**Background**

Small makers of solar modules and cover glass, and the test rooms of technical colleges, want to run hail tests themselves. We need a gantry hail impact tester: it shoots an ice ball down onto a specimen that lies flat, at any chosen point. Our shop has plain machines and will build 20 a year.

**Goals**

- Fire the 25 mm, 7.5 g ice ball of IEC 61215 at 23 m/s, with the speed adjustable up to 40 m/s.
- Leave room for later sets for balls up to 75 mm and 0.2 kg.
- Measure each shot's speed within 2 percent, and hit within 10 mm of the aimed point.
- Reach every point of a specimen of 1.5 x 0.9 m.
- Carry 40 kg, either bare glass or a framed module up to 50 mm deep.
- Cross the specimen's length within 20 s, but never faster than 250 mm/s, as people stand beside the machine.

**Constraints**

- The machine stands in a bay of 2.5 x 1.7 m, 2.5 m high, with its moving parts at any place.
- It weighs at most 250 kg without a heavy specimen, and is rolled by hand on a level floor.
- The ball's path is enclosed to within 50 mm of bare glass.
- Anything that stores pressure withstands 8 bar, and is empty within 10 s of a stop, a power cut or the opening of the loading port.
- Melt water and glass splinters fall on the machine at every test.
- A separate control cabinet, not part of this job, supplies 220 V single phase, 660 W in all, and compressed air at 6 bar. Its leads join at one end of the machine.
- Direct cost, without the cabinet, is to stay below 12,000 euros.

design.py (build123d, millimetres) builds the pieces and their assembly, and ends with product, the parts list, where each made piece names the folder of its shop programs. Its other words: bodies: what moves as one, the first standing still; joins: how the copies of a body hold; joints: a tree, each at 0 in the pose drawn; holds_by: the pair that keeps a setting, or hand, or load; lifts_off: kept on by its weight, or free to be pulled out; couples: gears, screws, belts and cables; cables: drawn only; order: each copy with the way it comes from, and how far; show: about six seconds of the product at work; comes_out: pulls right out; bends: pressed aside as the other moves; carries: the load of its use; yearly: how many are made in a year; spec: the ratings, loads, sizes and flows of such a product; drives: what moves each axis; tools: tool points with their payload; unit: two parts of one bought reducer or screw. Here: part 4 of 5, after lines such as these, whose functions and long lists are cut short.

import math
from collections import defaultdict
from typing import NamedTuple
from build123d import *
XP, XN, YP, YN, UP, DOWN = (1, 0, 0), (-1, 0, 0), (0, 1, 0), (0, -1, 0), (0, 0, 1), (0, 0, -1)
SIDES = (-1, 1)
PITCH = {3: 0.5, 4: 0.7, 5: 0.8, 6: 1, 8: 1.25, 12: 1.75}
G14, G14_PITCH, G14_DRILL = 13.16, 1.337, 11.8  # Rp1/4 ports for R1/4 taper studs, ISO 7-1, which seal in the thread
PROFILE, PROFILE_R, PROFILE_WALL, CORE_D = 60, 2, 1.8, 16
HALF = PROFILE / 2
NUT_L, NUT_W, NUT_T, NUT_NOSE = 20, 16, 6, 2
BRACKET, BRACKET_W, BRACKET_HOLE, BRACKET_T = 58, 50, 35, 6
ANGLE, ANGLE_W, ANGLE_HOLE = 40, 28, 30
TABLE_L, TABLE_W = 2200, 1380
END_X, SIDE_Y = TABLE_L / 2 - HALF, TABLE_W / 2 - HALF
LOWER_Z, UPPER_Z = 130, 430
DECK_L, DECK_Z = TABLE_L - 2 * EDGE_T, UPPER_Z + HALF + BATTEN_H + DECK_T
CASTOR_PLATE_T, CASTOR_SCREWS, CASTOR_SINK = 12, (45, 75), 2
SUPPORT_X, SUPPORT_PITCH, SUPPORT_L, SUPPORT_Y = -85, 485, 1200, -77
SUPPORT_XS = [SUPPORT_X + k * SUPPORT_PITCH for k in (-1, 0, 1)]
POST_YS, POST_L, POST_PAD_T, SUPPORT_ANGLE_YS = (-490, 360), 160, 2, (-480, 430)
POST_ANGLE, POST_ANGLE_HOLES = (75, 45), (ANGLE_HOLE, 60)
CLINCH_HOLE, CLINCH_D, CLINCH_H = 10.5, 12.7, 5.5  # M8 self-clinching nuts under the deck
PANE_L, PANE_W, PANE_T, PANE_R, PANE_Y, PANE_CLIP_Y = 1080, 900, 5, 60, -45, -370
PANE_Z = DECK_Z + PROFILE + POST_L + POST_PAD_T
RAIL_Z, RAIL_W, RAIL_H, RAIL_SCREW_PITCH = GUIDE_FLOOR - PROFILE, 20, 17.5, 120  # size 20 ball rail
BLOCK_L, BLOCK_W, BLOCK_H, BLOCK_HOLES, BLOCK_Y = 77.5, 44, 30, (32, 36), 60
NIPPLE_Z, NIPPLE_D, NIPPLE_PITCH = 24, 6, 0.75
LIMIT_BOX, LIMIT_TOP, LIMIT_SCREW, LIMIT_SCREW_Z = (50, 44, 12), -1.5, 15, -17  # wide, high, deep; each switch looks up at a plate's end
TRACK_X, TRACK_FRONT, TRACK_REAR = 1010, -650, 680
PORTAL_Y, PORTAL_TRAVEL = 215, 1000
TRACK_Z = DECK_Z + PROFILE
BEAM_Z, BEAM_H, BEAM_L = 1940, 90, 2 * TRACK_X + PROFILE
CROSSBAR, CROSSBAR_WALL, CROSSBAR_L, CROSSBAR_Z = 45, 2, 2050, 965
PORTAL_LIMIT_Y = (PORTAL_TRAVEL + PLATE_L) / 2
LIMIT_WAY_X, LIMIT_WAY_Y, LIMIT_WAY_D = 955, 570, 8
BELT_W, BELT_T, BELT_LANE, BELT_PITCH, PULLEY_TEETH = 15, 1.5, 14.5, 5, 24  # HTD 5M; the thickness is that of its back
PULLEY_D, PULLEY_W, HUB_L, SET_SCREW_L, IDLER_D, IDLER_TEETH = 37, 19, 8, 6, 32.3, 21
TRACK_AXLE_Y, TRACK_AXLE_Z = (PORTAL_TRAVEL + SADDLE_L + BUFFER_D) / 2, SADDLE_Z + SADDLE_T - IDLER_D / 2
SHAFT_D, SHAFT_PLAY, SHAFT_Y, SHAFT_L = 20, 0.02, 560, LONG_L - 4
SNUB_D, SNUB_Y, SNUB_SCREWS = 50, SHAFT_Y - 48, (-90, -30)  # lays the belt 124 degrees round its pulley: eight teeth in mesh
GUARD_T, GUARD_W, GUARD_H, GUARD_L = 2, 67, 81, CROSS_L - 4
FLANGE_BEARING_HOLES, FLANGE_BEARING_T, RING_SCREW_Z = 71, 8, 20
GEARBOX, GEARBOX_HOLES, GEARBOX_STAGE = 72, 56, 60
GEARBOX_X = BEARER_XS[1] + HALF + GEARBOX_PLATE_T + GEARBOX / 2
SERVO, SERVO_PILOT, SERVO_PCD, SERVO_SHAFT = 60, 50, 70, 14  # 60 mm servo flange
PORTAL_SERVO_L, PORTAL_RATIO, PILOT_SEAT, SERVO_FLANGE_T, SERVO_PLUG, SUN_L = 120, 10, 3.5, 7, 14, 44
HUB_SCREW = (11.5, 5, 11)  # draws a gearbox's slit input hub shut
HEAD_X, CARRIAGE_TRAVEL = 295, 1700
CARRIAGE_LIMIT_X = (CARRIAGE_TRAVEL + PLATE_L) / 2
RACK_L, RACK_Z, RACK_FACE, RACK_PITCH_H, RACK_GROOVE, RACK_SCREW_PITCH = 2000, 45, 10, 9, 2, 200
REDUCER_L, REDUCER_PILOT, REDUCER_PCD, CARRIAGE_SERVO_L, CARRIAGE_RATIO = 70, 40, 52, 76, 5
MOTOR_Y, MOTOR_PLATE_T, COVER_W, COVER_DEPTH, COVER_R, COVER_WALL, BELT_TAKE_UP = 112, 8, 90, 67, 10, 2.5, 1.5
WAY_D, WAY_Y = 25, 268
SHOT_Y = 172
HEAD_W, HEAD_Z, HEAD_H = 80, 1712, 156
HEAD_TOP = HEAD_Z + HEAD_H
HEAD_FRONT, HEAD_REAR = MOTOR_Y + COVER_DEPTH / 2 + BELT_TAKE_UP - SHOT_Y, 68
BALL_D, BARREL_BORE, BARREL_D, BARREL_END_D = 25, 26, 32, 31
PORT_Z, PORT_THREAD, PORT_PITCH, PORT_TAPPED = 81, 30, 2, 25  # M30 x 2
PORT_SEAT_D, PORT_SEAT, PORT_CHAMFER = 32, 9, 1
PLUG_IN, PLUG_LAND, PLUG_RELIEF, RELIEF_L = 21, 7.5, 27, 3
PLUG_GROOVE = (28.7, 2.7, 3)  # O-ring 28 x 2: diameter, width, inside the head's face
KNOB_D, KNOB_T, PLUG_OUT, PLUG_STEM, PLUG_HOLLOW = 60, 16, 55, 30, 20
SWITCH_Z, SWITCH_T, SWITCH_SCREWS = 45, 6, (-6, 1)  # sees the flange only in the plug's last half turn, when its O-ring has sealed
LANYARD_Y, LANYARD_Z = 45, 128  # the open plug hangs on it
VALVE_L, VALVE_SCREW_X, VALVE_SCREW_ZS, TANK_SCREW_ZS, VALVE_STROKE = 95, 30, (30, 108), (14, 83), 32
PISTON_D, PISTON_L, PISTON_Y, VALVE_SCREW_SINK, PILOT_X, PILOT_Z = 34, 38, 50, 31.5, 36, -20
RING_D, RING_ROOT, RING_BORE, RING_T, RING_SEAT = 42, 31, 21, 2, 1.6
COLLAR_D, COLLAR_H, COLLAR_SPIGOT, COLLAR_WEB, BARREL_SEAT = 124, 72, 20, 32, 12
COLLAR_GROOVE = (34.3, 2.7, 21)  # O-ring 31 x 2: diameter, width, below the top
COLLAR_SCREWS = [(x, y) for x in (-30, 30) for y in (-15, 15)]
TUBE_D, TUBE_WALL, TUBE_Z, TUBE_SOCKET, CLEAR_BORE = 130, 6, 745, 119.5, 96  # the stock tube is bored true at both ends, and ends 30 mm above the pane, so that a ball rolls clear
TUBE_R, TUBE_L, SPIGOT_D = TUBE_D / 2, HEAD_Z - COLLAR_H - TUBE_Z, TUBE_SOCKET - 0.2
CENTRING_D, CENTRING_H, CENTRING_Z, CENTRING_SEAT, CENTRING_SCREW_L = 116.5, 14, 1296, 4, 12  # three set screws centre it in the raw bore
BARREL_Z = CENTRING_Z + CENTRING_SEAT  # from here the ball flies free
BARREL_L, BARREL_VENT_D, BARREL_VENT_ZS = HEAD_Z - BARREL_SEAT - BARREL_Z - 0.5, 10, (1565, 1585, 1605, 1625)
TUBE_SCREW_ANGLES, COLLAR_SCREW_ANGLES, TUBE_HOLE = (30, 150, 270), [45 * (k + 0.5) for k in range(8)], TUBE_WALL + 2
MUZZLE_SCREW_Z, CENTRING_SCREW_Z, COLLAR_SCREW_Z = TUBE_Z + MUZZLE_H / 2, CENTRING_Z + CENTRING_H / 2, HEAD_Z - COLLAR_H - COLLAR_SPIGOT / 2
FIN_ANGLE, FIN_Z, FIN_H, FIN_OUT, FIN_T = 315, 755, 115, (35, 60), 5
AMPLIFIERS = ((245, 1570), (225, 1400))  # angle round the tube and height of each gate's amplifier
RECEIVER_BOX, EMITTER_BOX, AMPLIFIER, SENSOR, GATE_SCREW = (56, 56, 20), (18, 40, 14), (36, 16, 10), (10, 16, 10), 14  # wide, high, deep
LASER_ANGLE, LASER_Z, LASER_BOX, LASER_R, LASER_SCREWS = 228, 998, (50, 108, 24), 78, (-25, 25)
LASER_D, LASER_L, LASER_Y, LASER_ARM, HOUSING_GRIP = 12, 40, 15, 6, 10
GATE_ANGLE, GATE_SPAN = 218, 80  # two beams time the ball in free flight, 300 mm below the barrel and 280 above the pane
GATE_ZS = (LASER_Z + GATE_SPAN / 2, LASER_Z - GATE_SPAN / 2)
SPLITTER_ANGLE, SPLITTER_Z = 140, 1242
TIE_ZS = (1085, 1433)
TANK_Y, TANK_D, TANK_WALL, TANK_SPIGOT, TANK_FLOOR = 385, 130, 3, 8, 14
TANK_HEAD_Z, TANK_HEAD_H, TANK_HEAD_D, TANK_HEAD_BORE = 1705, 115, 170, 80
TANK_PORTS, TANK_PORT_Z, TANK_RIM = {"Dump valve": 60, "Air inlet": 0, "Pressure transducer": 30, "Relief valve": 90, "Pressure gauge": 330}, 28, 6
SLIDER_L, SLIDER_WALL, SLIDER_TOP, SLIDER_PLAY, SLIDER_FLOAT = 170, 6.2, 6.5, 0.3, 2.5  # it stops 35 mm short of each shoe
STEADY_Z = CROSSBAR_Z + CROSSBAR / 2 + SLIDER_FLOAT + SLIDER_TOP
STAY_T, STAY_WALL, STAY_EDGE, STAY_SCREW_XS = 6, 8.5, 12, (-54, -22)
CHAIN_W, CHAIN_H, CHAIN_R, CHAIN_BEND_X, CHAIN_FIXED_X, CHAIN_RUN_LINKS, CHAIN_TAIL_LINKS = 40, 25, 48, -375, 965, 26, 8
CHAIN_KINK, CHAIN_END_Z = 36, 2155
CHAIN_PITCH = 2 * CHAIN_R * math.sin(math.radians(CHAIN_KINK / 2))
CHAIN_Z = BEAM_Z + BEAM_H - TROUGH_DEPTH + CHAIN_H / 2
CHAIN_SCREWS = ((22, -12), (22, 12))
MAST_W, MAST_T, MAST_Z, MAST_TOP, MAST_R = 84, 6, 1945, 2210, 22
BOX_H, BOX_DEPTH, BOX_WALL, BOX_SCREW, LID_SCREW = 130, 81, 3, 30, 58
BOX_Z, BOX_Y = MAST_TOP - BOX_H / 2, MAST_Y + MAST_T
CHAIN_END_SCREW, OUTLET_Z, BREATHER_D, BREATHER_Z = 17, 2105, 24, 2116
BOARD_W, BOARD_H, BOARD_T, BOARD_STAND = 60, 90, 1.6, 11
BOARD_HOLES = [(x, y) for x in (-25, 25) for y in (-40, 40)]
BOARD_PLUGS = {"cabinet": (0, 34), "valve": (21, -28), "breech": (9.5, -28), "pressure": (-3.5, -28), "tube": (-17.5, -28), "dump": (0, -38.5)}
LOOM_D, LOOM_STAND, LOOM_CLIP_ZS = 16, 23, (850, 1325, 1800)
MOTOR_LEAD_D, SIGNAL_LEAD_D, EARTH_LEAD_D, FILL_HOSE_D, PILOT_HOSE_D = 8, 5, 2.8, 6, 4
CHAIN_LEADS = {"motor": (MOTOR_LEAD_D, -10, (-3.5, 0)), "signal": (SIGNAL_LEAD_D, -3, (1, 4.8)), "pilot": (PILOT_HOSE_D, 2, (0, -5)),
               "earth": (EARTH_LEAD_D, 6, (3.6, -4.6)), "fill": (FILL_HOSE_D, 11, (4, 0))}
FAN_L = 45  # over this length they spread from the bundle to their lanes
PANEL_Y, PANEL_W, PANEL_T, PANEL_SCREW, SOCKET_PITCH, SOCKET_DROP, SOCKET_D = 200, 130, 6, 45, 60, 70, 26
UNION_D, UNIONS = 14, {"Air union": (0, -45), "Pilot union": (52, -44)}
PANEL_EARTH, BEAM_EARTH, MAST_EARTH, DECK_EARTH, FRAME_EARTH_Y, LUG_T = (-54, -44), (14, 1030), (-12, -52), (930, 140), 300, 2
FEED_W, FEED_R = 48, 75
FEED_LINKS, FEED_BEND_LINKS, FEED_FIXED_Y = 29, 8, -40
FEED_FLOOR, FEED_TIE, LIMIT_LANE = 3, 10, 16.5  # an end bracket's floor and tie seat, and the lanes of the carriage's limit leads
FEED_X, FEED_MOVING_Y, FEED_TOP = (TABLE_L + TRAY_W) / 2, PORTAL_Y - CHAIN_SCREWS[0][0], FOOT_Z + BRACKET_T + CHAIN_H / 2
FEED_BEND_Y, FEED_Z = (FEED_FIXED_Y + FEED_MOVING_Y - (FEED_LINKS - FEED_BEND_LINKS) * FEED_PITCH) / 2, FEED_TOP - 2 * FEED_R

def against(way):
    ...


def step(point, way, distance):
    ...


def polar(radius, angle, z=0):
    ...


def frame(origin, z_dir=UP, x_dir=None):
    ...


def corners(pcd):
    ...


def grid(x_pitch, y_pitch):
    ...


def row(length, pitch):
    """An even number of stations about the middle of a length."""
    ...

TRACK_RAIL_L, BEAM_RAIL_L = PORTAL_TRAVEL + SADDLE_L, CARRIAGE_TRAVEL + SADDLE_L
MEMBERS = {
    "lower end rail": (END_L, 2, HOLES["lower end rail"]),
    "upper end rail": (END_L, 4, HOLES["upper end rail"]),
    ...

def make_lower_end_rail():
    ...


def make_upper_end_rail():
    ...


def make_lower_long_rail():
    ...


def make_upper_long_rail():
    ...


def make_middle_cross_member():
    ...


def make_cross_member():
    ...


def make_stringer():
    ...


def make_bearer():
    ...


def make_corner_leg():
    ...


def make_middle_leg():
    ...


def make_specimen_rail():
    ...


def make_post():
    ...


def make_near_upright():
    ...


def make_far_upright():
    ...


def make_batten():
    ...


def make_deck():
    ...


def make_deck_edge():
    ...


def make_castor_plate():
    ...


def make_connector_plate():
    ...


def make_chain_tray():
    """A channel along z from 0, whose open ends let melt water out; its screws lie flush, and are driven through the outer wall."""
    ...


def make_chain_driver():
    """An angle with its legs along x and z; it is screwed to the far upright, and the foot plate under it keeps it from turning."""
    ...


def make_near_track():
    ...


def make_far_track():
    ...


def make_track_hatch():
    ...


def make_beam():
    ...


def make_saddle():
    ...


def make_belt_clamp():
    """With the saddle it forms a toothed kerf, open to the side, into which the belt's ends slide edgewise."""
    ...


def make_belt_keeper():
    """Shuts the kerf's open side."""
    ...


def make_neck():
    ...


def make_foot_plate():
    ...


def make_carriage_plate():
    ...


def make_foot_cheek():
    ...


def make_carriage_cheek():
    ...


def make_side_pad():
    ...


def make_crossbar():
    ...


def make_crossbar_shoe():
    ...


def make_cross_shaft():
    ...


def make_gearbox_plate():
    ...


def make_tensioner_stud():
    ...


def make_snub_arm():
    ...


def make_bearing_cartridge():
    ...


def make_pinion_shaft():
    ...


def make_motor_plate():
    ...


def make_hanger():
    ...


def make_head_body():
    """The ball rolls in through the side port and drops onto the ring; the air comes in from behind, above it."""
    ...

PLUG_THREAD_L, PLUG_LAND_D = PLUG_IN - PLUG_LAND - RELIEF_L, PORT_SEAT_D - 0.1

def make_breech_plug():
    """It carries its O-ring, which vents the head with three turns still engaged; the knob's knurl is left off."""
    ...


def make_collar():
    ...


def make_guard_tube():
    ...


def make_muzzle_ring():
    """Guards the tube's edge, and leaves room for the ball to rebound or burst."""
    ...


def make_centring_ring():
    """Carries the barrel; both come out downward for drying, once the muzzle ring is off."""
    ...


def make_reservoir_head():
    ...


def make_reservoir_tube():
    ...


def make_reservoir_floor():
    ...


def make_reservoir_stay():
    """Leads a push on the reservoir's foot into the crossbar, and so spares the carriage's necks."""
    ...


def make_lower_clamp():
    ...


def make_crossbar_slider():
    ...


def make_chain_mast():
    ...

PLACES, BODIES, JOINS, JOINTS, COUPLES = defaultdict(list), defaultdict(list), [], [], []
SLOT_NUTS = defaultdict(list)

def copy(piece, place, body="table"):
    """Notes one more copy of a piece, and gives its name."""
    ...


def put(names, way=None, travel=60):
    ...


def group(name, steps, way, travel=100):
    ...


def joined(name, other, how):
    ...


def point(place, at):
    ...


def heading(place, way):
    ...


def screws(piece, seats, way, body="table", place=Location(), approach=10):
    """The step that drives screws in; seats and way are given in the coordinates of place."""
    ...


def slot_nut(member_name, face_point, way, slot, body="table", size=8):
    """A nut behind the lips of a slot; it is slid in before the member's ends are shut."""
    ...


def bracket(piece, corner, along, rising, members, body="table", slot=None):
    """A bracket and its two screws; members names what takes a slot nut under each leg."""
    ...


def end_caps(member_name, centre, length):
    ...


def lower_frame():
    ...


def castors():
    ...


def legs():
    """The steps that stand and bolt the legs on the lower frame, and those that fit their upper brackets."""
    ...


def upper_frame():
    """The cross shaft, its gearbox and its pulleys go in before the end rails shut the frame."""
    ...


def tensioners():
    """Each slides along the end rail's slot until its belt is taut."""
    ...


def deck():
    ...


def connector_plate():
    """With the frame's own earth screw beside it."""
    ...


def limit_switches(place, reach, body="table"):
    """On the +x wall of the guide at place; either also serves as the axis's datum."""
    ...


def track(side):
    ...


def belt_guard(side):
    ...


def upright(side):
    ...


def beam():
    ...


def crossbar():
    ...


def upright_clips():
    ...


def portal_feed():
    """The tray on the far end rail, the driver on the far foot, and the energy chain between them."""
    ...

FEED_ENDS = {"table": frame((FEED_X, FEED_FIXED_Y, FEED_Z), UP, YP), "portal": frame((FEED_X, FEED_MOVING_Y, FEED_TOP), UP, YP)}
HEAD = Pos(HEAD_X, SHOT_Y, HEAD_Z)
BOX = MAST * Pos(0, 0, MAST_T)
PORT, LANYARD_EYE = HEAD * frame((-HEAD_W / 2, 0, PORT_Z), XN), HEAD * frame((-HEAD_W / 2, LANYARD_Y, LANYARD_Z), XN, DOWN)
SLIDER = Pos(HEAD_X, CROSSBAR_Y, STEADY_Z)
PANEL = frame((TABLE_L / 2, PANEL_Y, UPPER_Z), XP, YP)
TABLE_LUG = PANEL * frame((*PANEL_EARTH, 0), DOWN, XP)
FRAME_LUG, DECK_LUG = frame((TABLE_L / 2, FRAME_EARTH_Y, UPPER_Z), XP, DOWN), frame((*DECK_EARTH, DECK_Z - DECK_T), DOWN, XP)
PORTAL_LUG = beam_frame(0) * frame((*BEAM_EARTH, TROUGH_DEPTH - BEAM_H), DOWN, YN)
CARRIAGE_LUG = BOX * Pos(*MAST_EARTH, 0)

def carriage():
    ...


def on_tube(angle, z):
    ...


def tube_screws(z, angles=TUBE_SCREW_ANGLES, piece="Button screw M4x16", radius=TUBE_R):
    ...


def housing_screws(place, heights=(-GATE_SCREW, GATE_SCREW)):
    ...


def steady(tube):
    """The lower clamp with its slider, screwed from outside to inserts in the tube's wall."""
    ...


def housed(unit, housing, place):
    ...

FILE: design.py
def tube_unit():
    """The guard tube with the barrel, the light gates and the aiming laser."""
    tube, laser, splitter = copy("Guard tube", on_tube(0, TUBE_Z), "carriage"), on_tube(LASER_ANGLE, LASER_Z), on_tube(SPLITTER_ANGLE, SPLITTER_Z)
    holder, fin = copy("Laser housing", laser, "carriage"), copy("Tube fin", on_tube(FIN_ANGLE, FIN_Z) * frame((TUBE_R, FIN_T / 2, 0), YN, XP), "carriage")
    sight = [put(holder), put([copy("Gate receiver", on_tube(GATE_ANGLE, z), "carriage") for z in GATE_ZS], polar(-1, GATE_ANGLE)),
             put(joined(copy("Aiming laser", laser * Pos(LASER_R, LASER_Y, -LASER_BOX[1] / 2), "carriage"), holder, "glue"), DOWN)]
    steps = [put(tube), *group("sight", sight, heading(laser, XP)), housing_screws(laser, LASER_SCREWS),
             put(copy("Centring ring", on_tube(0, CENTRING_Z), "carriage"), UP, 400), *tube_screws(CENTRING_SCREW_Z, piece="Set screw M4x12"),
             put(copy("Muzzle ring", on_tube(0, TUBE_Z), "carriage"), DOWN), *tube_screws(MUZZLE_SCREW_Z),
             put(copy("Barrel", on_tube(0, BARREL_Z), "carriage"), UP, BARREL_L), put(joined(fin, tube, "glue"), polar(1, FIN_ANGLE))]
    for (angle, high), z in zip(AMPLIFIERS, GATE_ZS):
        steps += [*housed("Gate amplifier", "Receiver housing", on_tube(angle, high)), *housed("Gate emitter", "Emitter housing", on_tube(GATE_ANGLE + 180, z))]
    return [*steps, *steady(tube), put(copy("Sensor splitter", splitter, "carriage"), heading(splitter, XP)), housing_screws(splitter),
            # The ties hold the sensor leads to the tube, but are drawn as plain rings under them
            {"put": [joined(copy("Cable tie", on_tube(0, z), "carriage"), tube, "tie") for z in TIE_ZS], "in_place": "tied"}]


def launcher():
    _, wide, inside = PLUG_GROOVE
    stay = Pos(HEAD_X, TANK_Y, STEADY_Z)
    return [put(copy("Ball ring", HEAD * Pos(0, 0, -(RING_SEAT + RING_T) / 2), "carriage"), DOWN), put(copy("Collar", HEAD, "carriage"), DOWN),
            screws("Cap screw M5x40", [(x, y, -COLLAR_WEB) for x, y in COLLAR_SCREWS], DOWN, "carriage", HEAD, approach=90),
            put(copy("Barrel seal", HEAD * Pos(0, 0, -COLLAR_GROOVE[2] - COLLAR_GROOVE[1] / 2), "carriage"), DOWN, 90),
            {"group": "tube", "steps": tube_unit()}, {"put": ["@tube"], "path": [(0, 0, -90), (0, -250, 0)]}, *tube_screws(COLLAR_SCREW_Z, COLLAR_SCREW_ANGLES),
            {**put(copy("Reservoir stay", stay, "carriage"), DOWN, 300), "turn": {"at": point(stay, (0, 0, 0)), "axis": UP, "angle": -90}},
            screws("Sunk thread lock screw M5x12", [(x, 0, -SLIDER_TOP) for x in STAY_SCREW_XS], DOWN, "carriage", SLIDER, approach=CROSSBAR),
            put(copy("Breech switch", HEAD * Pos(-HEAD_W / 2, 0, SWITCH_Z), "carriage"), XN),
            screws("Black screw M3x12", [(-HEAD_W / 2 - SWITCH_T, 0, SWITCH_Z + z) for z in SWITCH_SCREWS], XN, "carriage", HEAD),
            put(copy("Lanyard eye", LANYARD_EYE, "carriage"), XN), screws("Button screw M4x8", [(0, 0, LUG_T)], UP, "carriage", LANYARD_EYE),
            {"put": [copy("Ice ball", HEAD * Pos(0, 0, BALL_Z), "ball")], "path": [(0, 0, PORT_Z - BALL_Z), (-80, 0, 0)]},
            *group("plug", [put(copy("Breech plug", PORT, "breech")), put(copy("Breech seal", PORT * Pos(0, 0, -inside - wide / 2), "breech"), XP, 30)], XN)]


def chain_and_box():
    run, end, lid = Pos(CHAIN_FIXED_X, PORTAL_Y, CHAIN_Z), Pos(HEAD_X - MAST_W / 2, PORTAL_Y, CHAIN_END_Z), BOX * Pos(0, 0, BOX_DEPTH)
    return [put(copy("Chain run", run, "portal"), UP), screws("Sunk screw M4x10", [(x, y, 3 - CHAIN_H / 2) for x, y in CHAIN_SCREWS], UP, "portal", run),
            put(copy("Junction box", BOX, "carriage"), YP), screws("Cap screw M4x8", [(0, s * BOX_SCREW, BOX_WALL) for s in SIDES], UP, "carriage", BOX),
            put(copy("Head board", BOX * Pos(0, 0, BOARD_STAND), "carriage"), YP, 90),
            screws("Tapping screw 2.9x9.5", [(x, y, BOARD_STAND + BOARD_T) for x, y in BOARD_HOLES], UP, "carriage", BOX),
            {"put": [joined(copy("Inlet grommet", end * frame((BOX_WALL, 0, 0), XN), "carriage"), "Junction box-1", "press")], "path": [(15, 0, 0), (0, BOX_DEPTH, 0)]},
            put(copy("Chain bend", Pos(CHAIN_BEND_X, PORTAL_Y, CHAIN_Z + CHAIN_R), "chain bend"), UP), put(copy("Chain end", end, "carriage"), XN),
            screws("Tapping screw 2.9x9.5", [(-3, 0, s * CHAIN_END_SCREW) for s in SIDES], XN, "carriage", end),
            *group("lid", [put(copy("Junction lid", lid, "carriage")),
                           put(joined(copy("Outlet grommet", lid * Pos(0, OUTLET_Z - BOX_Z, 0), "carriage"), "Junction lid-1", "press"), YN, 20)], YP),
            screws("Tapping screw 2.9x9.5", [(0, s * LID_SCREW, BOX_DEPTH + BOX_WALL) for s in SIDES], UP, "carriage", BOX)]


def post(rail, x, y):
    """A post with its pad; its angle slides along the rail's top slot, to suit the specimen's width."""
    column, angle = copy("Post", Pos(x, y, DECK_Z + PROFILE)), frame((x, y - HALF, DECK_Z + PROFILE), UP, YN)
    slot_nut(column, point(angle, (0, 0, ANGLE_HOLE)), YN, UP)
    for at in POST_ANGLE_HOLES:
        slot_nut(rail, point(angle, (at, 0, 0)), UP, YP)
    built = [put(column), put(SLOT_NUTS[column], DOWN), put(copy("Post angle", angle), YN), screws("Cap screw M8x16", [(BRACKET_T, 0, ANGLE_HOLE)], XP, place=angle),
             put(joined(copy("Post pad", Pos(x, y, PANE_Z - POST_PAD_T)), column, "glue"), UP)]
    return [*group(f"padded {column}", built, UP), screws("Cap screw M8x16", [(at, 0, BRACKET_T) for at in POST_ANGLE_HOLES], UP, place=angle)]


def supports():
    steps, z = [], DECK_Z + HALF
    for x in SUPPORT_XS:
        rail = copy("Specimen rail", frame((x, SUPPORT_Y - SUPPORT_L / 2, z), YP, UP))
        steps += group(f"support on {rail}", [put(rail), put(SLOT_NUTS[rail], YN, SUPPORT_L), *[s for y in POST_YS for s in post(rail, x, y)],
                                              *end_caps(rail, (x, SUPPORT_Y, z), SUPPORT_L)], YN, TABLE_W)
        for y, way in ((y, way) for y in SUPPORT_ANGLE_YS for way in (XN, XP)):
            steps += bracket("Angle bracket", step((x, y, DECK_Z), way, HALF), way, UP, (None, rail), slot=YP)
    pane = copy("Glass pane", Pos(SUPPORT_X, PANE_Y, PANE_Z))
    for k in range(len(PLACES["Post pad"])):
        joined(pane, f"Post pad-{k + 1}", "rests")
    things = [copy("Ball box", Pos(675, -95, DECK_Z) * Rot(0, 0, -50)), copy("Ball mould", Pos(-780, -585, DECK_Z))]
    return [*steps, put(pane, YN, TABLE_W), put(joined(copy("Pane clip", Pos(SUPPORT_X + PANE_L / 2, PANE_CLIP_Y, PANE_Z)), pane, "clamp"), XP),
            put([joined(name, "Deck-1", "rests") for name in things], UP)]


BALL_Z = (RING_T - RING_SEAT) / 2 + math.sqrt(BALL_D ** 2 - RING_BORE ** 2) / 2
SHOT = HEAD_Z + BALL_Z - BALL_D / 2 - PANE_Z - PANE_T
PORTAL_WHEELS = [(SHAFT_Y, UPPER_Z, PULLEY_D), (TRACK_AXLE_Y, TRACK_Z - HALF, IDLER_D), (-TRACK_AXLE_Y, TRACK_Z - HALF, IDLER_D), (-SHAFT_Y, UPPER_Z, IDLER_D),
                 (SNUB_Y, UPPER_Z, -SNUB_D - 2 * BELT_T)]

ORDER = lower_frame()
LEG_STEPS, LEG_BRACKET_STEPS = legs()
ORDER += [*castors(), *LEG_STEPS, *upper_frame(), *LEG_BRACKET_STEPS, *tensioners(), *connector_plate(), *deck(), *track(-1), *track(1),
          *limit_switches(frame((TRACK_X, 0, TRACK_Z), UP, XN), PORTAL_LIMIT_Y), *belt_guard(-1), *belt_guard(1),
          *upright(-1), *upright(1), *upright_clips(), *portal_feed(), *beam(), *carriage(), *launcher(), *crossbar(), *chain_and_box(), *supports()]


# ---------------------------------------------------------------- Cables
def laid(points, radius, body="carriage"):
    """Points along straight runs, with a bend of that radius at each corner."""
    points = [Vector(p) for p in points]
    ways = [(b - a).normalized() for a, b in zip(points, points[1:])]
    through = [(points[0], ways[0])]
    for corner, before, after in zip(points[1:], ways, ways[1:]):
        reach = radius * math.tan(math.radians(before.get_angle(after) / 2))
        through += [(corner - before * reach, before), (corner + after * reach, after)]
    return [[body, tuple(p), tuple(way)] for p, way in (*through, (points[-1], ways[-1]))]


def down_to_head(d, start, lane, onward):
    """A lead out of the junction box and down behind the beam; lane is its place in the bundle, onward is measured from the shot line."""
    x, out = HEAD_X + lane[0], lane[1]
    tail = [(x, WAY_Y + out, OUTLET_Z + out), (x, WAY_Y + out, onward[0][2]), *[(HEAD_X + a, SHOT_Y + b, z) for a, b, z in onward]]
    if start in BOARD_PLUGS:
        through = [["carriage", plug_point(start), YP], *laid([(x, BOX_Y + BOX_DEPTH - 4, OUTLET_Z + out), *tail], 3.2 * d)]
    else:
        inlet, y, z = inlet_point(start)
        through = laid([(inlet, y, z), (x, y, z), (x, y, OUTLET_Z + out), *tail], 3.1 * d)
    return {"d": d, "finish": "#a4a4aa plastic", "through": through}


def inlet_point(lead):
    y, z = CHAIN_LEADS[lead][2]
    return step(LOOM_END, (0, y, z), 1)


def feed_lane(lane):
    """A lead's way through the portal's chain, from the fixed end to the moving one."""
    x = FEED_X + lane
    loop = [["portal chain bend", (x, FEED_BEND_Y + FEED_R * y, FEED_Z + FEED_R * (1 + z)), (0, z, -y)] for y, z, _ in (polar(1, a) for a in range(270, 89, -45))]
    return [["table", (x, FEED_FIXED_Y, FEED_Z), YN], *loop, ["portal", (x, FEED_MOVING_Y, FEED_TOP), YP]]


def chain_lead(lead):
    """Through both sleeves and loose in its lane of both chains to the junction box; it is tied to each chain's two end brackets."""
    d, lane, _ = CHAIN_LEADS[lead]
    y, sleeved = PORTAL_Y + lane, TABLE_LOOM[1:] if lead in ("fill", "pilot") else TABLE_LOOM  # the hoses join the loom behind the socket
    return {"d": d, "finish": "#9bb82e plastic" if lead == "earth" else "black rubber", "through": [
        *sleeved, *feed_lane(lane), *PORTAL_LOOM, ["portal", (CHAIN_FIXED_X - FAN_L, y, CHAIN_Z), XN],
        ["chain bend", (CHAIN_BEND_X, y, CHAIN_Z), XN], ["chain bend", (CHAIN_BEND_X - CHAIN_R, y, CHAIN_Z + CHAIN_R), UP],
        ["chain bend", (CHAIN_BEND_X, y, CHAIN_Z + 2 * CHAIN_R), XP], ["carriage", (LOOM_END[0] - FAN_L, y, CHAIN_END_Z), XP], ["carriage", inlet_point(lead), XP]]}


def plug_point(name):
    return point(BOX, (*BOARD_PLUGS[name], BOARD_STAND + BOARD_T + 2))


def lead_out(angle, z, unit_w, box_w, side):
    """Where a lead leaves a unit on the tube, and then its housing: points with their headings."""
    place = on_tube(angle, z)
    return [(point(place, (TUBE_R + SENSOR[2] / 2, side * y, 0)), heading(place, (0, side, 0))) for y in (unit_w / 2, box_w / 2 + 2)]


def splitter_out(side, z):
    place = on_tube(SPLITTER_ANGLE, SPLITTER_Z)
    return [(point(place, (TUBE_R + 6, 12 * side, z)), heading(place, (0, side, 0)))]

def tube_lead(start, stations, end, d=3.5):
    """A three-core sensor cable round the tube, from one unit's outlet to another's; stations are (radius, angle, z)."""
    points = [Vector(start[-1][0]), *[Vector(point(on_tube(a, z), (r, 0, 0))) for r, a, z in stations], Vector(end[-1][0])]
    between = [(tuple(b), tuple(((b - a).normalized() + (c - b).normalized()).normalized())) for a, b, c in zip(points, points[1:], points[2:])]
    return {"d": d, "finish": "#a4a4aa plastic", "through": [["carriage", p, way] for p, way in (*start, *between, *[(p, against(way)) for p, way in end[::-1]])]}


def amplifier_out(gate, side):
    return lead_out(*AMPLIFIERS[gate], AMPLIFIER[0], RECEIVER_BOX[0], side)


def sensor_out(gate, turn, side):
    return lead_out(GATE_ANGLE + turn, GATE_ZS[gate], SENSOR[0], 28, side)


def laser_lead(side):
    """One wire of the laser's pair."""
    place = on_tube(LASER_ANGLE, LASER_Z) * Pos(LASER_R, LASER_Y + 0.8 * side, -LASER_BOX[1] / 2)
    return tube_lead(splitter_out(1, 0.8 * side - 12), [(73 + side, 163, 1200), (73 + side, 165, 1115), (73, 190, 1086 + side), (76, 222, 1082 + side)],
                     [(point(place, (0, 0, z)), UP) for z in (LASER_L, LASER_BOX[1] + 2)], 1.5)


def portal_limit_lead(end):
    """Down through the deck, and tied along the belt guard to socket 2."""
    x, run_x, z, y = TRACK_X - HALF - LIMIT_BOX[2] / 2, END_X - HALF - GUARD_W - 2 * GUARD_T - 2, UPPER_Z + 20, PANEL_Y + SOCKET_PITCH / 2 + 6 * end
    points = [(x, end * (PORTAL_LIMIT_Y - LIMIT_BOX[0] / 2), TRACK_Z - HALF), (x, end * (LIMIT_WAY_Y + 12), TRACK_Z - HALF), (LIMIT_WAY_X, end * LIMIT_WAY_Y, TRACK_Z - HALF - 8),
              (LIMIT_WAY_X, end * LIMIT_WAY_Y, z), (run_x, end * (LIMIT_WAY_Y - 60), z), (run_x, y, z), (run_x, y, SOCKET_Z), (SOCKET_X, y, SOCKET_Z)]
    return {"d": 3, "finish": "#a4a4aa plastic", "through": laid(points, 9.5, "table")}


def carriage_limit_lead(end):
    """Tied along the back of the beam to the loom."""
    x, y, z, loom_x = end * CARRIAGE_LIMIT_X, PORTAL_Y + HALF + 2, BEAM_Z + 62 - 2 * end, BEAM_L / 2 + 48
    points = [(x, y, BEAM_Z - LIMIT_TOP + LIMIT_BOX[1]), (x, y, z), (loom_x, y, z), (loom_x, PORTAL_Y, z)]
    return {"d": 3, "finish": "#a4a4aa plastic", "through": laid(points, 9.5, "portal")}


def feed_limit_lead(end):
    """A carriage limit switch's lead between the two sleeves, in an outer lane of the portal's chain."""
    return {**carriage_limit_lead(end), "through": [TABLE_LOOM[-1], *feed_lane(end * LIMIT_LANE), PORTAL_LOOM[0]]}


def lanyard():
    """A wire from its eye to a loop in which the plug's stem turns freely."""
    x, r = -HEAD_W / 2 - 30, PLUG_STEM / 2 + 2
    stations = [((-54, LANYARD_Y, 45), DOWN), ((-64, 23, 20), YN), ((x, 0, 48), UP), ((x, -r, PORT_Z), UP), ((x, 0, PORT_Z + r), YP), ((x, r, PORT_Z), DOWN), ((x, 1.5, 48), DOWN)]
    return {"d": 1.5, "finish": "stainless steel", "through": [["carriage", point(LANYARD_EYE, (15, 0, LUG_T)), DOWN], *[["carriage", point(HEAD, p), way] for p, way in stations]]}


def chain_sides():
    """The two stretches of the energy chain whose length changes are drawn by their side bands."""
    bend, run = CHAIN_BEND_X + CHAIN_H / 2, CHAIN_FIXED_X - CHAIN_RUN_LINKS * CHAIN_PITCH - CHAIN_H / 2
    stretches = [(bend + CHAIN_TAIL_LINKS * CHAIN_PITCH, CHAIN_Z, "portal", run, CHAIN_Z), (bend, CHAIN_Z + 2 * CHAIN_R, "carriage", HEAD_X - MAST_W / 2 - 22, CHAIN_END_Z)]
    return [{"d": CHAIN_H - 1, "finish": "#1b1d21 plastic", "through": [["chain bend", (x, y, z), XP], [body, (end_x, y, end_z), XP]]}
            for y in (PORTAL_Y - 8, PORTAL_Y + 8) for x, z, body, end_x, end_z in stretches]


def feed_sides():
    """The two runs of the portal's chain change their length too, and are drawn by their side bands."""
    return [{"d": CHAIN_H - 1, "finish": "#1b1d21 plastic", "through": [["portal chain bend", (x, FEED_BEND_Y + CHAIN_H / 2, z), YP], [body, (x, y, z), YP]]}
            for body, end in FEED_ENDS.items() for x, y, z in (point(end, (-4, s * (FEED_W - CHAIN_H) / 2, 0)) for s in SIDES)]


def earth_lead(body, lug, *stations, size=4):
    return {"d": EARTH_LEAD_D, "finish": "#9bb82e plastic",
            "through": [[body, point(lug, (size + 11, 0, LUG_T)), heading(lug, (1, 0, 0.6))], *[[body, p, way] for p, way in stations]]}


def tank_port(piece, out):
    x, y, _ = polar(TANK_D / 2 + out, TANK_PORTS[piece])
    return (x, TANK_Y - SHOT_Y + y, TANK_HEAD_Z + TANK_PORT_Z)


def union_hose(piece, d):
    return {"d": d, "finish": "#a4a4aa plastic", "through": [["table", point(PANEL, (*UNIONS[piece], PANEL_T - 18)), XN], ["table", step(LOOM_ROOT, YP, 4), DOWN]]}


LOOM_X, LOOM_END = TRACK_X + HALF + LOOM_STAND, (HEAD_X - MAST_W / 2 + 6, PORTAL_Y, CHAIN_END_Z)
SOCKET_X, SOCKET_Z = TABLE_L / 2 + PANEL_T - 34, UPPER_Z - SOCKET_DROP
LOOM_SOCKET = (SOCKET_X, PANEL_Y - SOCKET_PITCH / 2, SOCKET_Z)
LOOM_ROOT, EARTH_PIN = step(LOOM_SOCKET, (-1, 0, -1), 55), step(LOOM_SOCKET, (0, 0, 1), 8)
TABLE_LOOM = [
    ["table", LOOM_SOCKET, XN], ["table", LOOM_ROOT, DOWN], ["table", (1070, 155, 250), (1, -0.4, 0)], ["table", (FEED_X, 118, 315), (0, -0.2, 1)],
    *[["table", (FEED_X, FEED_FIXED_Y + FAN_L + y, FEED_Z), YN] for y in (FEED_TIE, 0)]]
PORTAL_LOOM = [
    *[["portal", (FEED_X, FEED_MOVING_Y + FAN_L + y, FEED_TOP), YP] for y in (0, FEED_TIE)],
    ["portal", (FEED_X - 10, PORTAL_Y + 95, FEED_TOP + 65), (-0.25, 0, 1)], ["portal", (LOOM_X, PORTAL_Y, LOOM_CLIP_ZS[0] - 15), UP],
    ["portal", (LOOM_X, PORTAL_Y, LOOM_CLIP_ZS[-1] + 40), UP], ["portal", (BEAM_L / 2 + 52, PORTAL_Y, CHAIN_Z - 52), UP], ["portal", (BEAM_L / 2, PORTAL_Y, CHAIN_Z), XN],
    ["portal", (CHAIN_FIXED_X, PORTAL_Y, CHAIN_Z), XN]]
PORTAL_PLUG_Z = UPPER_Z - GEARBOX / 2 - GEARBOX_STAGE - PORTAL_SERVO_L + SERVO_PLUG
CARRIAGE_PLUG_Z = HEAD_TOP - REDUCER_L - CARRIAGE_SERVO_L + SERVO_PLUG
SPLITTER_TOP = polar(TUBE_R + 6, SPLITTER_ANGLE, SPLITTER_Z + 19)

# The cabinet stands apart and is left out; its leads end at the two sockets and the two air unions under the far end of the table.
# 220 V, 3 A mains -> contactor -> two servo amplifiers:
#   portal servo, 2.8 A and 4.2 A peak, with its encoder and its 24 V 0.3 A brake: hybrid cable, 0.75 mm2, from socket 2;
#   carriage servo, 1.5 A and 2.3 A peak, with its encoder: hybrid cable, 0.5 mm2, in the loom from socket 1.
# 24 V, 2 A supply -> two limit switches an axis, normally closed, to the amplifiers: the portal's by socket 2, the carriage's in the loom.
# 24 V -> stop relay -> signal cable in the loom -> head board, fused at 1 A, on which each lead's plug fits only its own socket:
#   breech switch: both its outputs go to the cabinet's breech relay, which enables the amplifiers and lets the reservoir fill;
#   firing valve, 0.2 A: fed by the breech switch's first output and switched by the board's transistor from the PLC's FIRE output;
#   dump valve, 0.2 A: held shut by the second output, so that a stop, a power cut or a loosened plug empties the reservoir in 2 to 6 s;
#   pressure transducer, 4 to 20 mA: to the PLC's analogue input;
#   two light gates and the aiming laser, 80 mA: by the splitter on the tube; both gate signals go to the PLC's fast inputs.
# Protective earth, 1.5 mm2, runs from socket 1 to a screw of its own on connector plate, frame, deck, beam and mast, and in each motor's cable to its case.
# Air, 0.6 MPa -> 4 mm hose in the loom -> the firing valve's pilot, so that it opens as fast at any shot pressure;
#   and -> precision regulator and fill valve in the cabinet -> 6 mm hose in the loom -> reservoir, 12 l, tested with water at 12 bar.
# About 0.3 bar gives the 25 mm ball its 23 m/s, and 1 bar gives it 40 m/s.
# The cabinet has two safety relays. The stop relay watches the stop button alone, and opens the contactor and the head's 24 V.
# The breech relay leaves that 24 V on, so that the breech switch stays fed while the plug is out.
CABLES = [
    # Up to the portal's chain, and from there to the beam's, motor cable, signal cables, earth and hoses run in a braided PET sleeve with a 0.5 mm wall.
    # They are drawn on its centre line
    *[{"d": LOOM_D, "finish": "black rubber", "through": way} for way in (TABLE_LOOM, PORTAL_LOOM)],
    *[chain_lead(lead) for lead in CHAIN_LEADS],
    {"d": 9, "finish": "black rubber", "through": [
        ["table", (SOCKET_X, PANEL_Y + SOCKET_PITCH / 2, SOCKET_Z), XN], ["table", (GEARBOX_X + SERVO / 2 + 9, SHAFT_Y, PORTAL_PLUG_Z), XN]]},
    union_hose("Air union", FILL_HOSE_D), union_hose("Pilot union", PILOT_HOSE_D),
    {"d": SIGNAL_LEAD_D, "finish": "#a4a4aa plastic", "through": [["carriage", inlet_point("signal"), XP], ["carriage", plug_point("cabinet"), YN]]},
    down_to_head(MOTOR_LEAD_D, "motor", (6, 0), [(72, 96, 1850), (72, 96, CARRIAGE_PLUG_Z), (72, MOTOR_Y - SHOT_Y, CARRIAGE_PLUG_Z), (SERVO / 2 + 9, MOTOR_Y - SHOT_Y, CARRIAGE_PLUG_Z)]),
    down_to_head(FILL_HOSE_D, "fill", (0, 6.5), [(107, 103, 1868), tank_port("Air inlet", 42), tank_port("Air inlet", 20)]),
    down_to_head(PILOT_HOSE_D, "pilot", (3.5, -7), [(58, 106, 1842), (58, HEAD_REAR + PISTON_Y, HEAD_Z + PILOT_Z), (PILOT_X, HEAD_REAR + PISTON_Y, HEAD_Z + PILOT_Z)]),
    down_to_head(4, "pressure", (-1, 0), [(116, 96, 1882), tank_port("Pressure transducer", 69), tank_port("Pressure transducer", 40)]),
    down_to_head(4, "dump", (5.5, 6), [(128, 104, 1890), (128, 300, 1800), tank_port("Dump valve", 90), tank_port("Dump valve", 60)]),
    down_to_head(4, "valve", (-6, 4), [(-46, 112, 1845), (-46, 112, HEAD_Z + 3)]),
    down_to_head(3, "breech", (-7, -1.5), [(-43, 86, 1855), (-43, 86, HEAD_Z + SWITCH_Z), (-43, 6, HEAD_Z + SWITCH_Z)]),
    down_to_head(4, "tube", (-3, -6), [(-54, 76, 1864), (-54, 76, 1620), (*SPLITTER_TOP[:2], 1500), SPLITTER_TOP]),
    tube_lead(splitter_out(1, 12), [(74, 165, 1290), (73, 180, 1520)], amplifier_out(0, -1)),
    tube_lead(splitter_out(1, 4), [(76, 172, 1285), (80, 178, 1365)], amplifier_out(1, -1)),
    tube_lead(amplifier_out(0, 1), [(76, 300, 1535), (80, 325, 1430), (104, 305, 1312), (76, 270, 1303), (72, 225, 1303), (72, 185, 1295), (72, 170, 1240), (72, 174, 1075)],
              sensor_out(0, 0, -1)),
    tube_lead(amplifier_out(1, 1), [(78, 280, 1392), (88, 315, 1360), (100, 305, 1308), (76, 270, 1299), (72, 225, 1299), (76, 187, 1291), (77, 172, 1236), (79, 170, 1075), (84, 178, 985)],
              sensor_out(1, 0, -1)),
    tube_lead(splitter_out(-1, 6), [(74, 105, 1205), (73, 72, 1075)], sensor_out(0, 180, 1)),
    tube_lead(splitter_out(-1, -6), [(78, 100, 1205), (76, 55, 1140), (74, 12, 1070), (73, 8, 985)], sensor_out(1, 180, -1)),
    *[laser_lead(side) for side in SIDES], *[lead(end) for lead in (portal_limit_lead, carriage_limit_lead, feed_limit_lead) for end in SIDES], lanyard(),
    earth_lead("table", TABLE_LUG, (step(LOOM_SOCKET, (4, 0, 11), 1), DOWN)),
    earth_lead("table", FRAME_LUG, ((1092, FRAME_EARTH_Y - 5, 380), (-1, -0.3, 0)), ((1050, 240, 376), YN), (EARTH_PIN, XP), size=8),
    earth_lead("table", DECK_LUG, ((960, 150, 420), DOWN), ((1000, 165, 375), XP), (EARTH_PIN, XP)),
    earth_lead("portal", PORTAL_LUG, ((CHAIN_FIXED_X + 25, PORTAL_Y + LOOM_D / 2, CHAIN_Z), XN)),
    earth_lead("carriage", CARRIAGE_LUG, (inlet_point("earth"), XN)),
    *chain_sides(), *feed_sides(),
]


# ---------------------------------------------------------------- Bill of materials
def made(material, finish, *names):
    return {name: {"folder": name.lower().replace(" ", "_"), "material": material, "finish": finish} for name in names}


def bought(name, finish, material, grams, threads=()):
    return {"bought": name, "finish": finish, "material": material, "grams": grams, **({"threads": list(threads)} if threads else {})}


def thread(d, start, way, length, male=False, pitch=None):
    return {"male": male, "d": d, "pitch": pitch or PITCH[d], "from": start, "to": step(start, way, length)}


def copies(name, piece):
    return [place * piece for place in PLACES[name]]


SILVER, BLACK, PALE = "#c4c4ca anodised aluminium", "#1e2026 anodised aluminium", "#c4c6c2 paint"
STANDARDS = {"Cap": "ISO4762", "Black": "ISO4762", "Thread": "ISO4762", "Sunk": "ISO10642", "Button": "ISO7380", "Set": "ISO4026", "Tapping": "TAPPING"}
CASTOR = "swivel castor 75 mm with total brake, M12 stem, 200 kg"
BALL_GUIDE = "profile rail guide size 20, rust-proofed, HGR20T rail with HGH20CA blocks"
IDLER = "flanged idler pulley HTD 5M, 21 teeth, for 15 mm belt, on two sealed ball bearings, bore 8"
SNUB = "plain idler pulley 50 x 18 on two sealed ball bearings, bore 8"
FLANGE_BEARING = "flange ball bearing KFL004, bore 20, with set screw"
PORTAL_SERVO = "AC servo motor 400 W 220 V 2.8 A, 1.27 N m, 3000 rpm, 17-bit multi-turn absolute encoder, thermal protector, 24 V holding brake 1.3 N m"
CARRIAGE_SERVO = "AC servo motor 200 W 220 V 1.5 A, 0.64 N m, 3000 rpm, 17-bit multi-turn absolute encoder, thermal protector"
PORTAL_GEARBOX = "right-angle planetary gearbox 10:1, hollow keyed output 20 mm, clamping input, 40 N m"
CARRIAGE_GEARBOX = "planetary gearbox PLE60 5:1, keyed output 14 mm, clamping input, 30 N m"
RACK_SET = "rack and pinion set, module 1: rack 10 x 10 x 2000 tapped from the back, pinion of 20 teeth with a pin hole"
VALVE = "flanged solenoid valve DN25 with external pilot air, normally closed, 0 to 10 bar, coil 24 V 4.8 W"
CHAIN = "energy chain 19 x 30 inside, bend radius 48, with end brackets"
PORTAL_CHAIN = f"energy chain 19 x 38 inside, R{FEED_R}, {FEED_LINKS} links that snap open, with end brackets and their strain-relief ties"
SERVO_THREADS = [thread(5, (x, y, 0), UP, 12) for x, y in corners(SERVO_PCD)]
HUB_THREAD = [thread(4, step(HUB_SCREW, YN, HUB_SCREW[1] + 0.5), YN, 10)]
AIR_THREAD = [thread(G14, (0, 0, 0), DOWN, 10, True, G14_PITCH)]

PIECES = {
    **made("aluminium 6063-T6", SILVER, *[name.capitalize() for name in MEMBERS], "Batten", "Near track", "Far track", "Beam", "Crossbar", "Chain tray"),
    **made("aluminium 6063-T6", BLACK, "Deck edge", "Chain driver"),
    **made("aluminium 5052-H32", "#b4b9b6 anodised aluminium", "Deck"),
    **made("aluminium 5052-H32", SILVER, "Chain mast", "Connector plate", "Gearbox plate", "Track hatch", "Reservoir stay"),
    **made("aluminium 5052-H32", "aluminium", "Belt guard", "Belt keeper"),
    **made("aluminium 6061-T6", BLACK, "Foot plate", "Foot cheek", "Carriage plate", "Carriage cheek", "Motor plate", "Collar", "Lower clamp"),
    **made("aluminium 6061-T6", SILVER, "Crossbar shoe", "Hanger", "Head body"),
    **made("aluminium 6061-T6", "aluminium", "Saddle", "Neck", "Belt clamp", "Tensioner stud", "Snub arm", "Bearing cartridge"),
    **made("aluminium 6061-T6", PALE, "Reservoir head", "Reservoir tube", "Reservoir floor"),
    **made("stainless steel 303", "stainless steel", "Breech plug"),
    **made("mild steel S235", "zinc steel", "Castor plate", "Beam nut plate"),
    **made("steel C45", "steel", "Cross shaft"),
    **made("steel C45", "blackened steel", "Pinion shaft"),
    **made("acetal (POM)", "white plastic", "Side pad", "Crossbar slider", "Centring ring"),
    **made("acetal (POM)", "#f2eedc plastic", "Muzzle ring"),
    **made("PC", "clear", "Guard tube", "Barrel", "Tube fin"),
    **made("PA12", "#1e2026 plastic", "Motor cover", "Receiver housing", "Laser housing", "Track cap", "Beam cap"),
    **made("PA12", "#b9b9c0 plastic", "Front belt cover", "Rear belt cover", "Emitter housing", "Junction box", "Junction lid"),
    **made("silicone", "#b4b8b6 plastic", "Post pad", "Ball ring"),
    **made("FR4", "green plastic", "Head board"),
    **{name: {"bought": f"{STANDARDS[name.split()[0]]} {name.split()[-1]}", **({"finish": "blackened steel"} if "Black" in name else {})}
       for name in PLACES if " screw " in name},
    **{f"Slot nut M{d}": bought(f"slide-in slot nut M{d} for 8 mm slots, with spring ball and earthing teeth", "zinc steel", "steel", 15,
                                [thread(d, (0, 0, NUT_NOSE), DOWN, NUT_T + NUT_NOSE)]) for d in (4, 8)},
    "Clinch nut M8": bought("self-clinching nut M8 for 3 mm sheet", "zinc steel", "steel", 4, [thread(8, (0, 0, -1.4), UP, CLINCH_H + 1.4)]),
    "Clinch nut M4": {"bought": "CLINCH M4"},
    "Tube insert": {"bought": "INSERT M4x5"},
    "Deck spacer": bought("spacer sleeve 12 x 5.3 x 25", "aluminium", "aluminium", 6),
    "Earth lug": bought("earth ring terminal M4 for 1.5 mm2, with toothed washers", "nickel", "copper", 1.2),
    "Frame earth lug": bought("earth ring terminal M8 for 1.5 mm2, with toothed washers", "nickel", "copper", 3),
    "Lanyard eye": bought("crimp eye M4 for 1.5 mm wire rope", "stainless steel", "stainless steel 304", 1.2),
    "Washer M8": {"bought": "ISO7089 M8"},
    "Axle pin": {"bought": "ISO2338 8x60"},
    "Pinion pin": {"bought": "ISO2338 4x16"},
    "Tray pin": {"bought": "ISO2338 8x14"},
    "Chain end pin": {"bought": "ISO2338 4x8"},
    "Bearing outer ring": {"bought": "BEARING 6900"},
    "Bearing inner ring": {"bought": "BEARING 6900"},
    "Valve seal": {"bought": "ORING 30x3"},
    "Breech seal": {"bought": "ORING 28x2"},
    "Barrel seal": {"bought": "ORING 31x2"},
    "Shaft key": bought("parallel key DIN 6885 A 6 x 6 x 25", "steel", "steel C45", 7),
    "Pulley key": bought("parallel key DIN 6885 A 5 x 5 x 18", "steel", "steel C45", 3),
    "Corner bracket": bought("die-cast corner bracket 58 x 58 x 50 for 60 mm profile", "#a8a8b0 paint", "aluminium A380", 108),
    "Angle bracket": bought("die-cast corner bracket 40 x 40 x 28", "aluminium", "aluminium A380", 41),
    "End cap": bought("profile end cap 60 x 60", "#23262e plastic", "PA6", 13),
    "Post angle": bought("angle bracket 75 x 45 x 28 for 60 mm profile", "aluminium", "aluminium 6063-T6", 48),
    "Slot seal": {**bought("self-adhesive twin lip seal 26 x 0.5, by the metre", "#b9b9c0 plastic", "TPU", 20), "flexible": True},
    "Rubbing strip": bought("self-adhesive rubbing strip 14 x 1.5, by the metre", "#74767a plastic", "PVC", 8),
    "Foot bumper": bought("self-adhesive bumper 11 x 4", "white plastic", "TPU", 0.5),
    "Hole plug": bought("soft flush plug for 14 mm holes", "#b9b9c0 plastic", "TPE", 0.5),
    "Castor stem": bought(CASTOR, "zinc steel", "steel", 60, [thread(12, (0, 0, 0), UP, CASTOR_PLATE_T - 0.5, True)]),
    "Castor fork": bought(CASTOR, "zinc steel", "steel", 230),
    "Castor wheel": bought(CASTOR, "#4a4a4e plastic", "PA6", 160),
    "Track rail": bought(BALL_GUIDE, "steel", "bearing steel 100Cr6", 2670, [thread(6, (0, y, 0), UP, 11) for y in row(TRACK_RAIL_L, RAIL_SCREW_PITCH)]),
    "Beam rail": bought(BALL_GUIDE, "steel", "bearing steel 100Cr6", 4220, [thread(6, (0, y, 0), UP, 11) for y in row(BEAM_RAIL_L, RAIL_SCREW_PITCH)]),
    "Ball block": bought(BALL_GUIDE, "steel", "bearing steel 100Cr6", 300,
                         [*[thread(5, (x, y, BLOCK_H), DOWN, 7) for x, y in grid(*BLOCK_HOLES)], thread(NIPPLE_D, (0, -BLOCK_L / 2, NIPPLE_Z), YP, 6, pitch=NIPPLE_PITCH)]),
    "Grease nipple": bought("grease nipple DIN 71412 C, M6 x 0.75, 90 degrees", "zinc steel", "steel", 7, [thread(NIPPLE_D, (0, 0, 0), DOWN, 5, True, NIPPLE_PITCH)]),
    "Limit switch": bought("inductive limit switch for any metal, flat, 5 mm range, normally closed, 24 V", "#9a9aa0 plastic", "PBT-GF30", 45),
    "Buffer": bought("rubber buffer ring 40 x 8 x 29, 70 Shore A", "black rubber", "rubber NBR", 42),
    "Portal servo": bought(PORTAL_SERVO, "black paint", "aluminium", 1300),
    "Portal servo rotor": bought(PORTAL_SERVO, "steel", "steel", 450),
    "Portal gearbox": bought(PORTAL_GEARBOX, "aluminium", "aluminium", 1700,
                             SERVO_THREADS + [thread(5, (-GEARBOX / 2, y, GEARBOX_STAGE + GEARBOX / 2 + z), XP, 12) for y, z in grid(GEARBOX_HOLES, GEARBOX_HOLES)]),
    "Portal gearbox input": bought(PORTAL_GEARBOX, "steel", "steel", 150, HUB_THREAD),
    "Portal gearbox output": bought(PORTAL_GEARBOX, "steel", "steel", 480),
    "Portal pulley": bought("timing pulley HTD 5M, 24 teeth, for 15 mm belt, keyed bore 20", "aluminium", "aluminium", 50,
                            [thread(5, (0, SHAFT_D / 2, (PULLEY_W + HUB_L) / 2), YP, SET_SCREW_L)]),
    "Portal belt": bought("toothed belt HTD 5M, 15 mm wide, steel cords, 2720 long, its ends in the clamp", "black rubber", "TPU", 165),
    "Idler race": bought(IDLER, "steel", "steel", 15),
    "Idler wheel": bought(IDLER, "aluminium", "aluminium", 40),
    "Snub race": bought(SNUB, "steel", "steel", 15),
    "Snub wheel": bought(SNUB, "aluminium", "aluminium", 95),
    "Flange bearing": bought(FLANGE_BEARING, "zinc", "zinc", 130),
    "Flange bearing ring": bought(FLANGE_BEARING, "steel", "bearing steel 100Cr6", 60, [thread(5, (-SHAFT_D / 2, 0, RING_SCREW_Z), XN, SET_SCREW_L)]),
    "Carriage servo": bought(CARRIAGE_SERVO, "black paint", "aluminium", 600),
    "Carriage servo rotor": bought(CARRIAGE_SERVO, "steel", "steel", 250),
    "Carriage gearbox": bought(CARRIAGE_GEARBOX, "aluminium", "steel", 600, SERVO_THREADS + [thread(5, (x, y, REDUCER_L), DOWN, 10) for x, y in corners(REDUCER_PCD)]),
    "Carriage gearbox input": bought(CARRIAGE_GEARBOX, "steel", "steel", 120, HUB_THREAD),
    "Carriage gearbox output": bought(CARRIAGE_GEARBOX, "steel", "steel", 240),
    **{name: bought(f"{kind} timing pulley HTD 5M, 24 teeth, for 15 mm belt, keyed bore 14", "aluminium", "aluminium", 55,
                    [thread(5, (0, SERVO_SHAFT / 2, (PULLEY_W + HUB_L) / 2), YP, SET_SCREW_L)])
       for name, kind in (("Carriage pulley", "flanged"), ("Pinion pulley", "plain"))},
    "Carriage belt": bought("toothed belt HTD 280-5M, 15 mm wide", "black rubber", "rubber CR", 16),
    "Rack": bought(RACK_SET, "zinc steel", "steel C45", 1380, [thread(4, (0, y, 0), XN, 6.2) for y in row(RACK_L, RACK_SCREW_PITCH)]),
    "Pinion": bought(RACK_SET, "steel", "steel C45", 40),
    "Firing valve": bought(VALVE, "#aaa8b8 paint", "aluminium", 1300, [thread(6, (s * VALVE_SCREW_X, 0, z), YP, 16) for s in SIDES for z in VALVE_SCREW_ZS]),
    "Valve coil": bought(VALVE, "black plastic", "PBT-GF30", 70),
    "Valve piston": bought(VALVE, "aluminium", "aluminium", 60),
    "Air inlet": bought("push-in air fitting R1/4 with sealant, for 6 mm hose", "nickel", "brass", 22, AIR_THREAD),
    "Pressure transducer": bought("pressure transducer R1/4 with sealant, 0 to 4 bar, overload 8 bar or more, 0.1 %, 24 V, 4 to 20 mA", "stainless steel", "stainless steel 304", 70, AIR_THREAD),
    "Relief valve": bought("safety relief valve R1/4 with sealant, 4 bar", "brass", "brass", 45, AIR_THREAD),
    "Dump valve": bought("in-line solenoid valve R1/4 with sealant and silencer, bore 6, normally open, coil 24 V 4.8 W", "nickel", "brass", 160, AIR_THREAD),
    "Pressure gauge": bought("dial pressure gauge 40 mm, 0 to 10 bar, back stud R1/4 with sealant", "stainless steel", "stainless steel 304", 70, AIR_THREAD),
    "Drain plug": bought("socket plug DIN 906 R1/4 with sealant", "stainless steel", "stainless steel 304", 8, AIR_THREAD),
    "Breech switch": bought("inductive safety switch, flat, 2 mm range, two self-tested outputs, 24 V 250 mA", "#55545e plastic", "PBT-GF30", 12),
    "Gate emitter": bought("infrared through-beam sensor, emitter, 24 V", "black plastic", "ABS", 6),
    "Gate receiver": bought("infrared through-beam sensor, receiver head, 24 V", "black plastic", "ABS", 6),
    "Gate amplifier": bought("amplifier for a through-beam receiver head, 24 V, NPN, 20 microseconds", "black plastic", "ABS", 12),
    "Aiming laser": bought("cross-line laser module 12 x 40, 24 V, 1 mW", "brass", "brass", 18),
    "Sensor splitter": bought("sensor splitter with five keyed sockets, 24 V", "black plastic", "PA6", 15),
    "Cable tie": bought("cable tie 7.6 x 450", "black plastic", "PA6", 5),
    "Chain run": bought(CHAIN, "#1b1d21 plastic", "PA6-GF30", 420),
    "Chain bend": bought(CHAIN, "#1b1d21 plastic", "PA6-GF30", 80),
    "Chain end": bought(CHAIN, "#1b1d21 plastic", "PA6-GF30", 15),
    "Portal chain bend": bought(PORTAL_CHAIN, "#1b1d21 plastic", "PA6-GF30", 360),  # with the links of both runs
    "Portal chain end": bought(PORTAL_CHAIN, "#1b1d21 plastic", "PA6-GF30", 18),
    "Loom clip": bought("strain-relief cable clip 16 mm for profile", "black plastic", "PA6", 9),
    "Cabinet socket": bought("keyed power inlet socket M26 with signal pins, 250 V 10 A", "nickel", "zinc", 90, [thread(SOCKET_D, (0, 0, 0), DOWN, 16, True, 1.5)]),
    "Socket nut": bought("lock nut M26 x 1.5", "nickel", "brass", 15, [thread(SOCKET_D, (0, 0, 0), UP, 5, pitch=1.5)]),
    **{name: bought(f"push-in bulkhead union M14 x 1 for {hose} mm hose", "nickel", "brass", 30, [thread(UNION_D, (0, 0, 0), DOWN, 18, True, 1)])
       for name, hose in zip(UNIONS, (6, 4))},
    "Union nut": bought("lock nut M14 x 1", "nickel", "brass", 4, [thread(UNION_D, (0, 0, 0), UP, 4, pitch=1)]),
    "Inlet grommet": bought("cable grommet 20 x 16", "black rubber", "rubber EPDM", 1),
    "Outlet grommet": bought("cable grommet 25 x 21", "black rubber", "rubber EPDM", 1),
    "Plate grommet": bought("cable grommet 25 x 21 x 12", "black rubber", "rubber EPDM", 3),
    "Deck grommet": bought("cable grommet 8 x 4", "black rubber", "rubber EPDM", 0.3),
    "Pane clip": bought("edge clip for 5 mm glass", "#c9c6b4 plastic", "TPE", 20),
    "Glass pane": {**bought("toughened glass specimen 1080 x 900 x 5", "clear", "glass", 12100), "prop": True},
    "Ice ball": {**bought("ice ball 25 mm, IEC 61215", "white plastic", "ice", 7.5), "prop": True},
    "Ball box": {**bought("insulated carrying box for ice balls", "#e8962e plastic", "PP", 90), "prop": True},
    "Ball mould": {**bought("silicone mould for two 25 mm ice balls", "black rubber", "silicone", 120), "prop": True},
}
PIECES["Head body"]["threads"] = [thread(PORT_THREAD, (PORT_SEAT - HEAD_W / 2, 0, PORT_Z), XP, PORT_TAPPED - PORT_SEAT, pitch=PORT_PITCH)]
PIECES["Breech plug"]["threads"] = [thread(PORT_THREAD, (0, 0, -PLUG_IN), UP, PLUG_THREAD_L, True, PORT_PITCH)]

if __name__ == "__main__":
    assembly = Compound(children=[
        *copies("Lower end rail", make_lower_end_rail()),  # Lower end rail
        *copies("Upper end rail", make_upper_end_rail()),  # Upper end rail
        *copies("Lower long rail", make_lower_long_rail()),  # Lower long rail
        *copies("Upper long rail", make_upper_long_rail()),  # Upper long rail
        *copies("Middle cross member", make_middle_cross_member()),  # Middle cross member
        *copies("Cross member", make_cross_member()),  # Cross member
        *copies("Stringer", make_stringer()),  # Stringer
        *copies("Bearer", make_bearer()),  # Bearer
        *copies("Corner leg", make_corner_leg()),  # Corner leg
        *copies("Middle leg", make_middle_leg()),  # Middle leg
        *copies("Specimen rail", make_specimen_rail()),  # Specimen rail
        *copies("Post", make_post()),  # Post
        *copies("Near upright", make_near_upright()),  # Near upright
        *copies("Far upright", make_far_upright()),  # Far upright
        *copies("Batten", make_batten()),  # Batten
        *copies("Near track", make_near_track()),  # Near track
        *copies("Far track", make_far_track()),  # Far track
        *copies("Beam", make_beam()),  # Beam
        *copies("Crossbar", make_crossbar()),  # Crossbar
        *copies("Deck edge", make_deck_edge()),  # Deck edge
        *copies("Deck", make_deck()),  # Deck
        *copies("Chain mast", make_chain_mast()),  # Chain mast
        *copies("Chain tray", make_chain_tray()),  # Chain tray
        *copies("Chain driver", make_chain_driver()),  # Chain driver
        *copies("Connector plate", make_connector_plate()),  # Connector plate
        *copies("Gearbox plate", make_gearbox_plate()),  # Gearbox plate
        *copies("Track hatch", make_track_hatch()),  # Track hatch
        *copies("Reservoir stay", make_reservoir_stay()),  # Reservoir stay
        *copies("Foot plate", make_foot_plate()),  # Foot plate
        *copies("Foot cheek", make_foot_cheek()),  # Foot cheek

        *copies("Carriage plate", make_carriage_plate()),  # Carriage plate
        *copies("Carriage cheek", make_carriage_cheek()),  # Carriage cheek
        *copies("Motor plate", make_motor_plate()),  # Motor plate
        *copies("Collar", make_collar()),  # Collar
        *copies("Lower clamp", make_lower_clamp()),  # Lower clamp
        *copies("Crossbar shoe", make_crossbar_shoe()),  # Crossbar shoe
        *copies("Hanger", make_hanger()),  # Hanger
        *copies("Head body", make_head_body()),  # Head body
        *copies("Saddle", make_saddle()),  # Saddle
        *copies("Neck", make_neck()),  # Neck
        *copies("Belt clamp", make_belt_clamp()),  # Belt clamp
        *copies("Belt keeper", make_belt_keeper()),  # Belt keeper
        *copies("Snub arm", make_snub_arm()),  # Snub arm
        *copies("Tensioner stud", make_tensioner_stud()),  # Tensioner stud
        *copies("Bearing cartridge", make_bearing_cartridge()),  # Bearing cartridge
        *copies("Reservoir head", make_reservoir_head()),  # Reservoir head
        *copies("Reservoir tube", make_reservoir_tube()),  # Reservoir tube
        *copies("Reservoir floor", make_reservoir_floor()),  # Reservoir floor
        *copies("Breech plug", make_breech_plug()),  # Breech plug
        *copies("Castor plate", make_castor_plate()),  # Castor plate
        *copies("Cross shaft", make_cross_shaft()),  # Cross shaft
        *copies("Pinion shaft", make_pinion_shaft()),  # Pinion shaft
        *copies("Side pad", make_side_pad()),  # Side pad
        *copies("Crossbar slider", make_crossbar_slider()),  # Crossbar slider
        *copies("Centring ring", make_centring_ring()),  # Centring ring
        *copies("Muzzle ring", make_muzzle_ring()),  # Muzzle ring
        *copies("Guard tube", make_guard_tube()),  # Guard tube
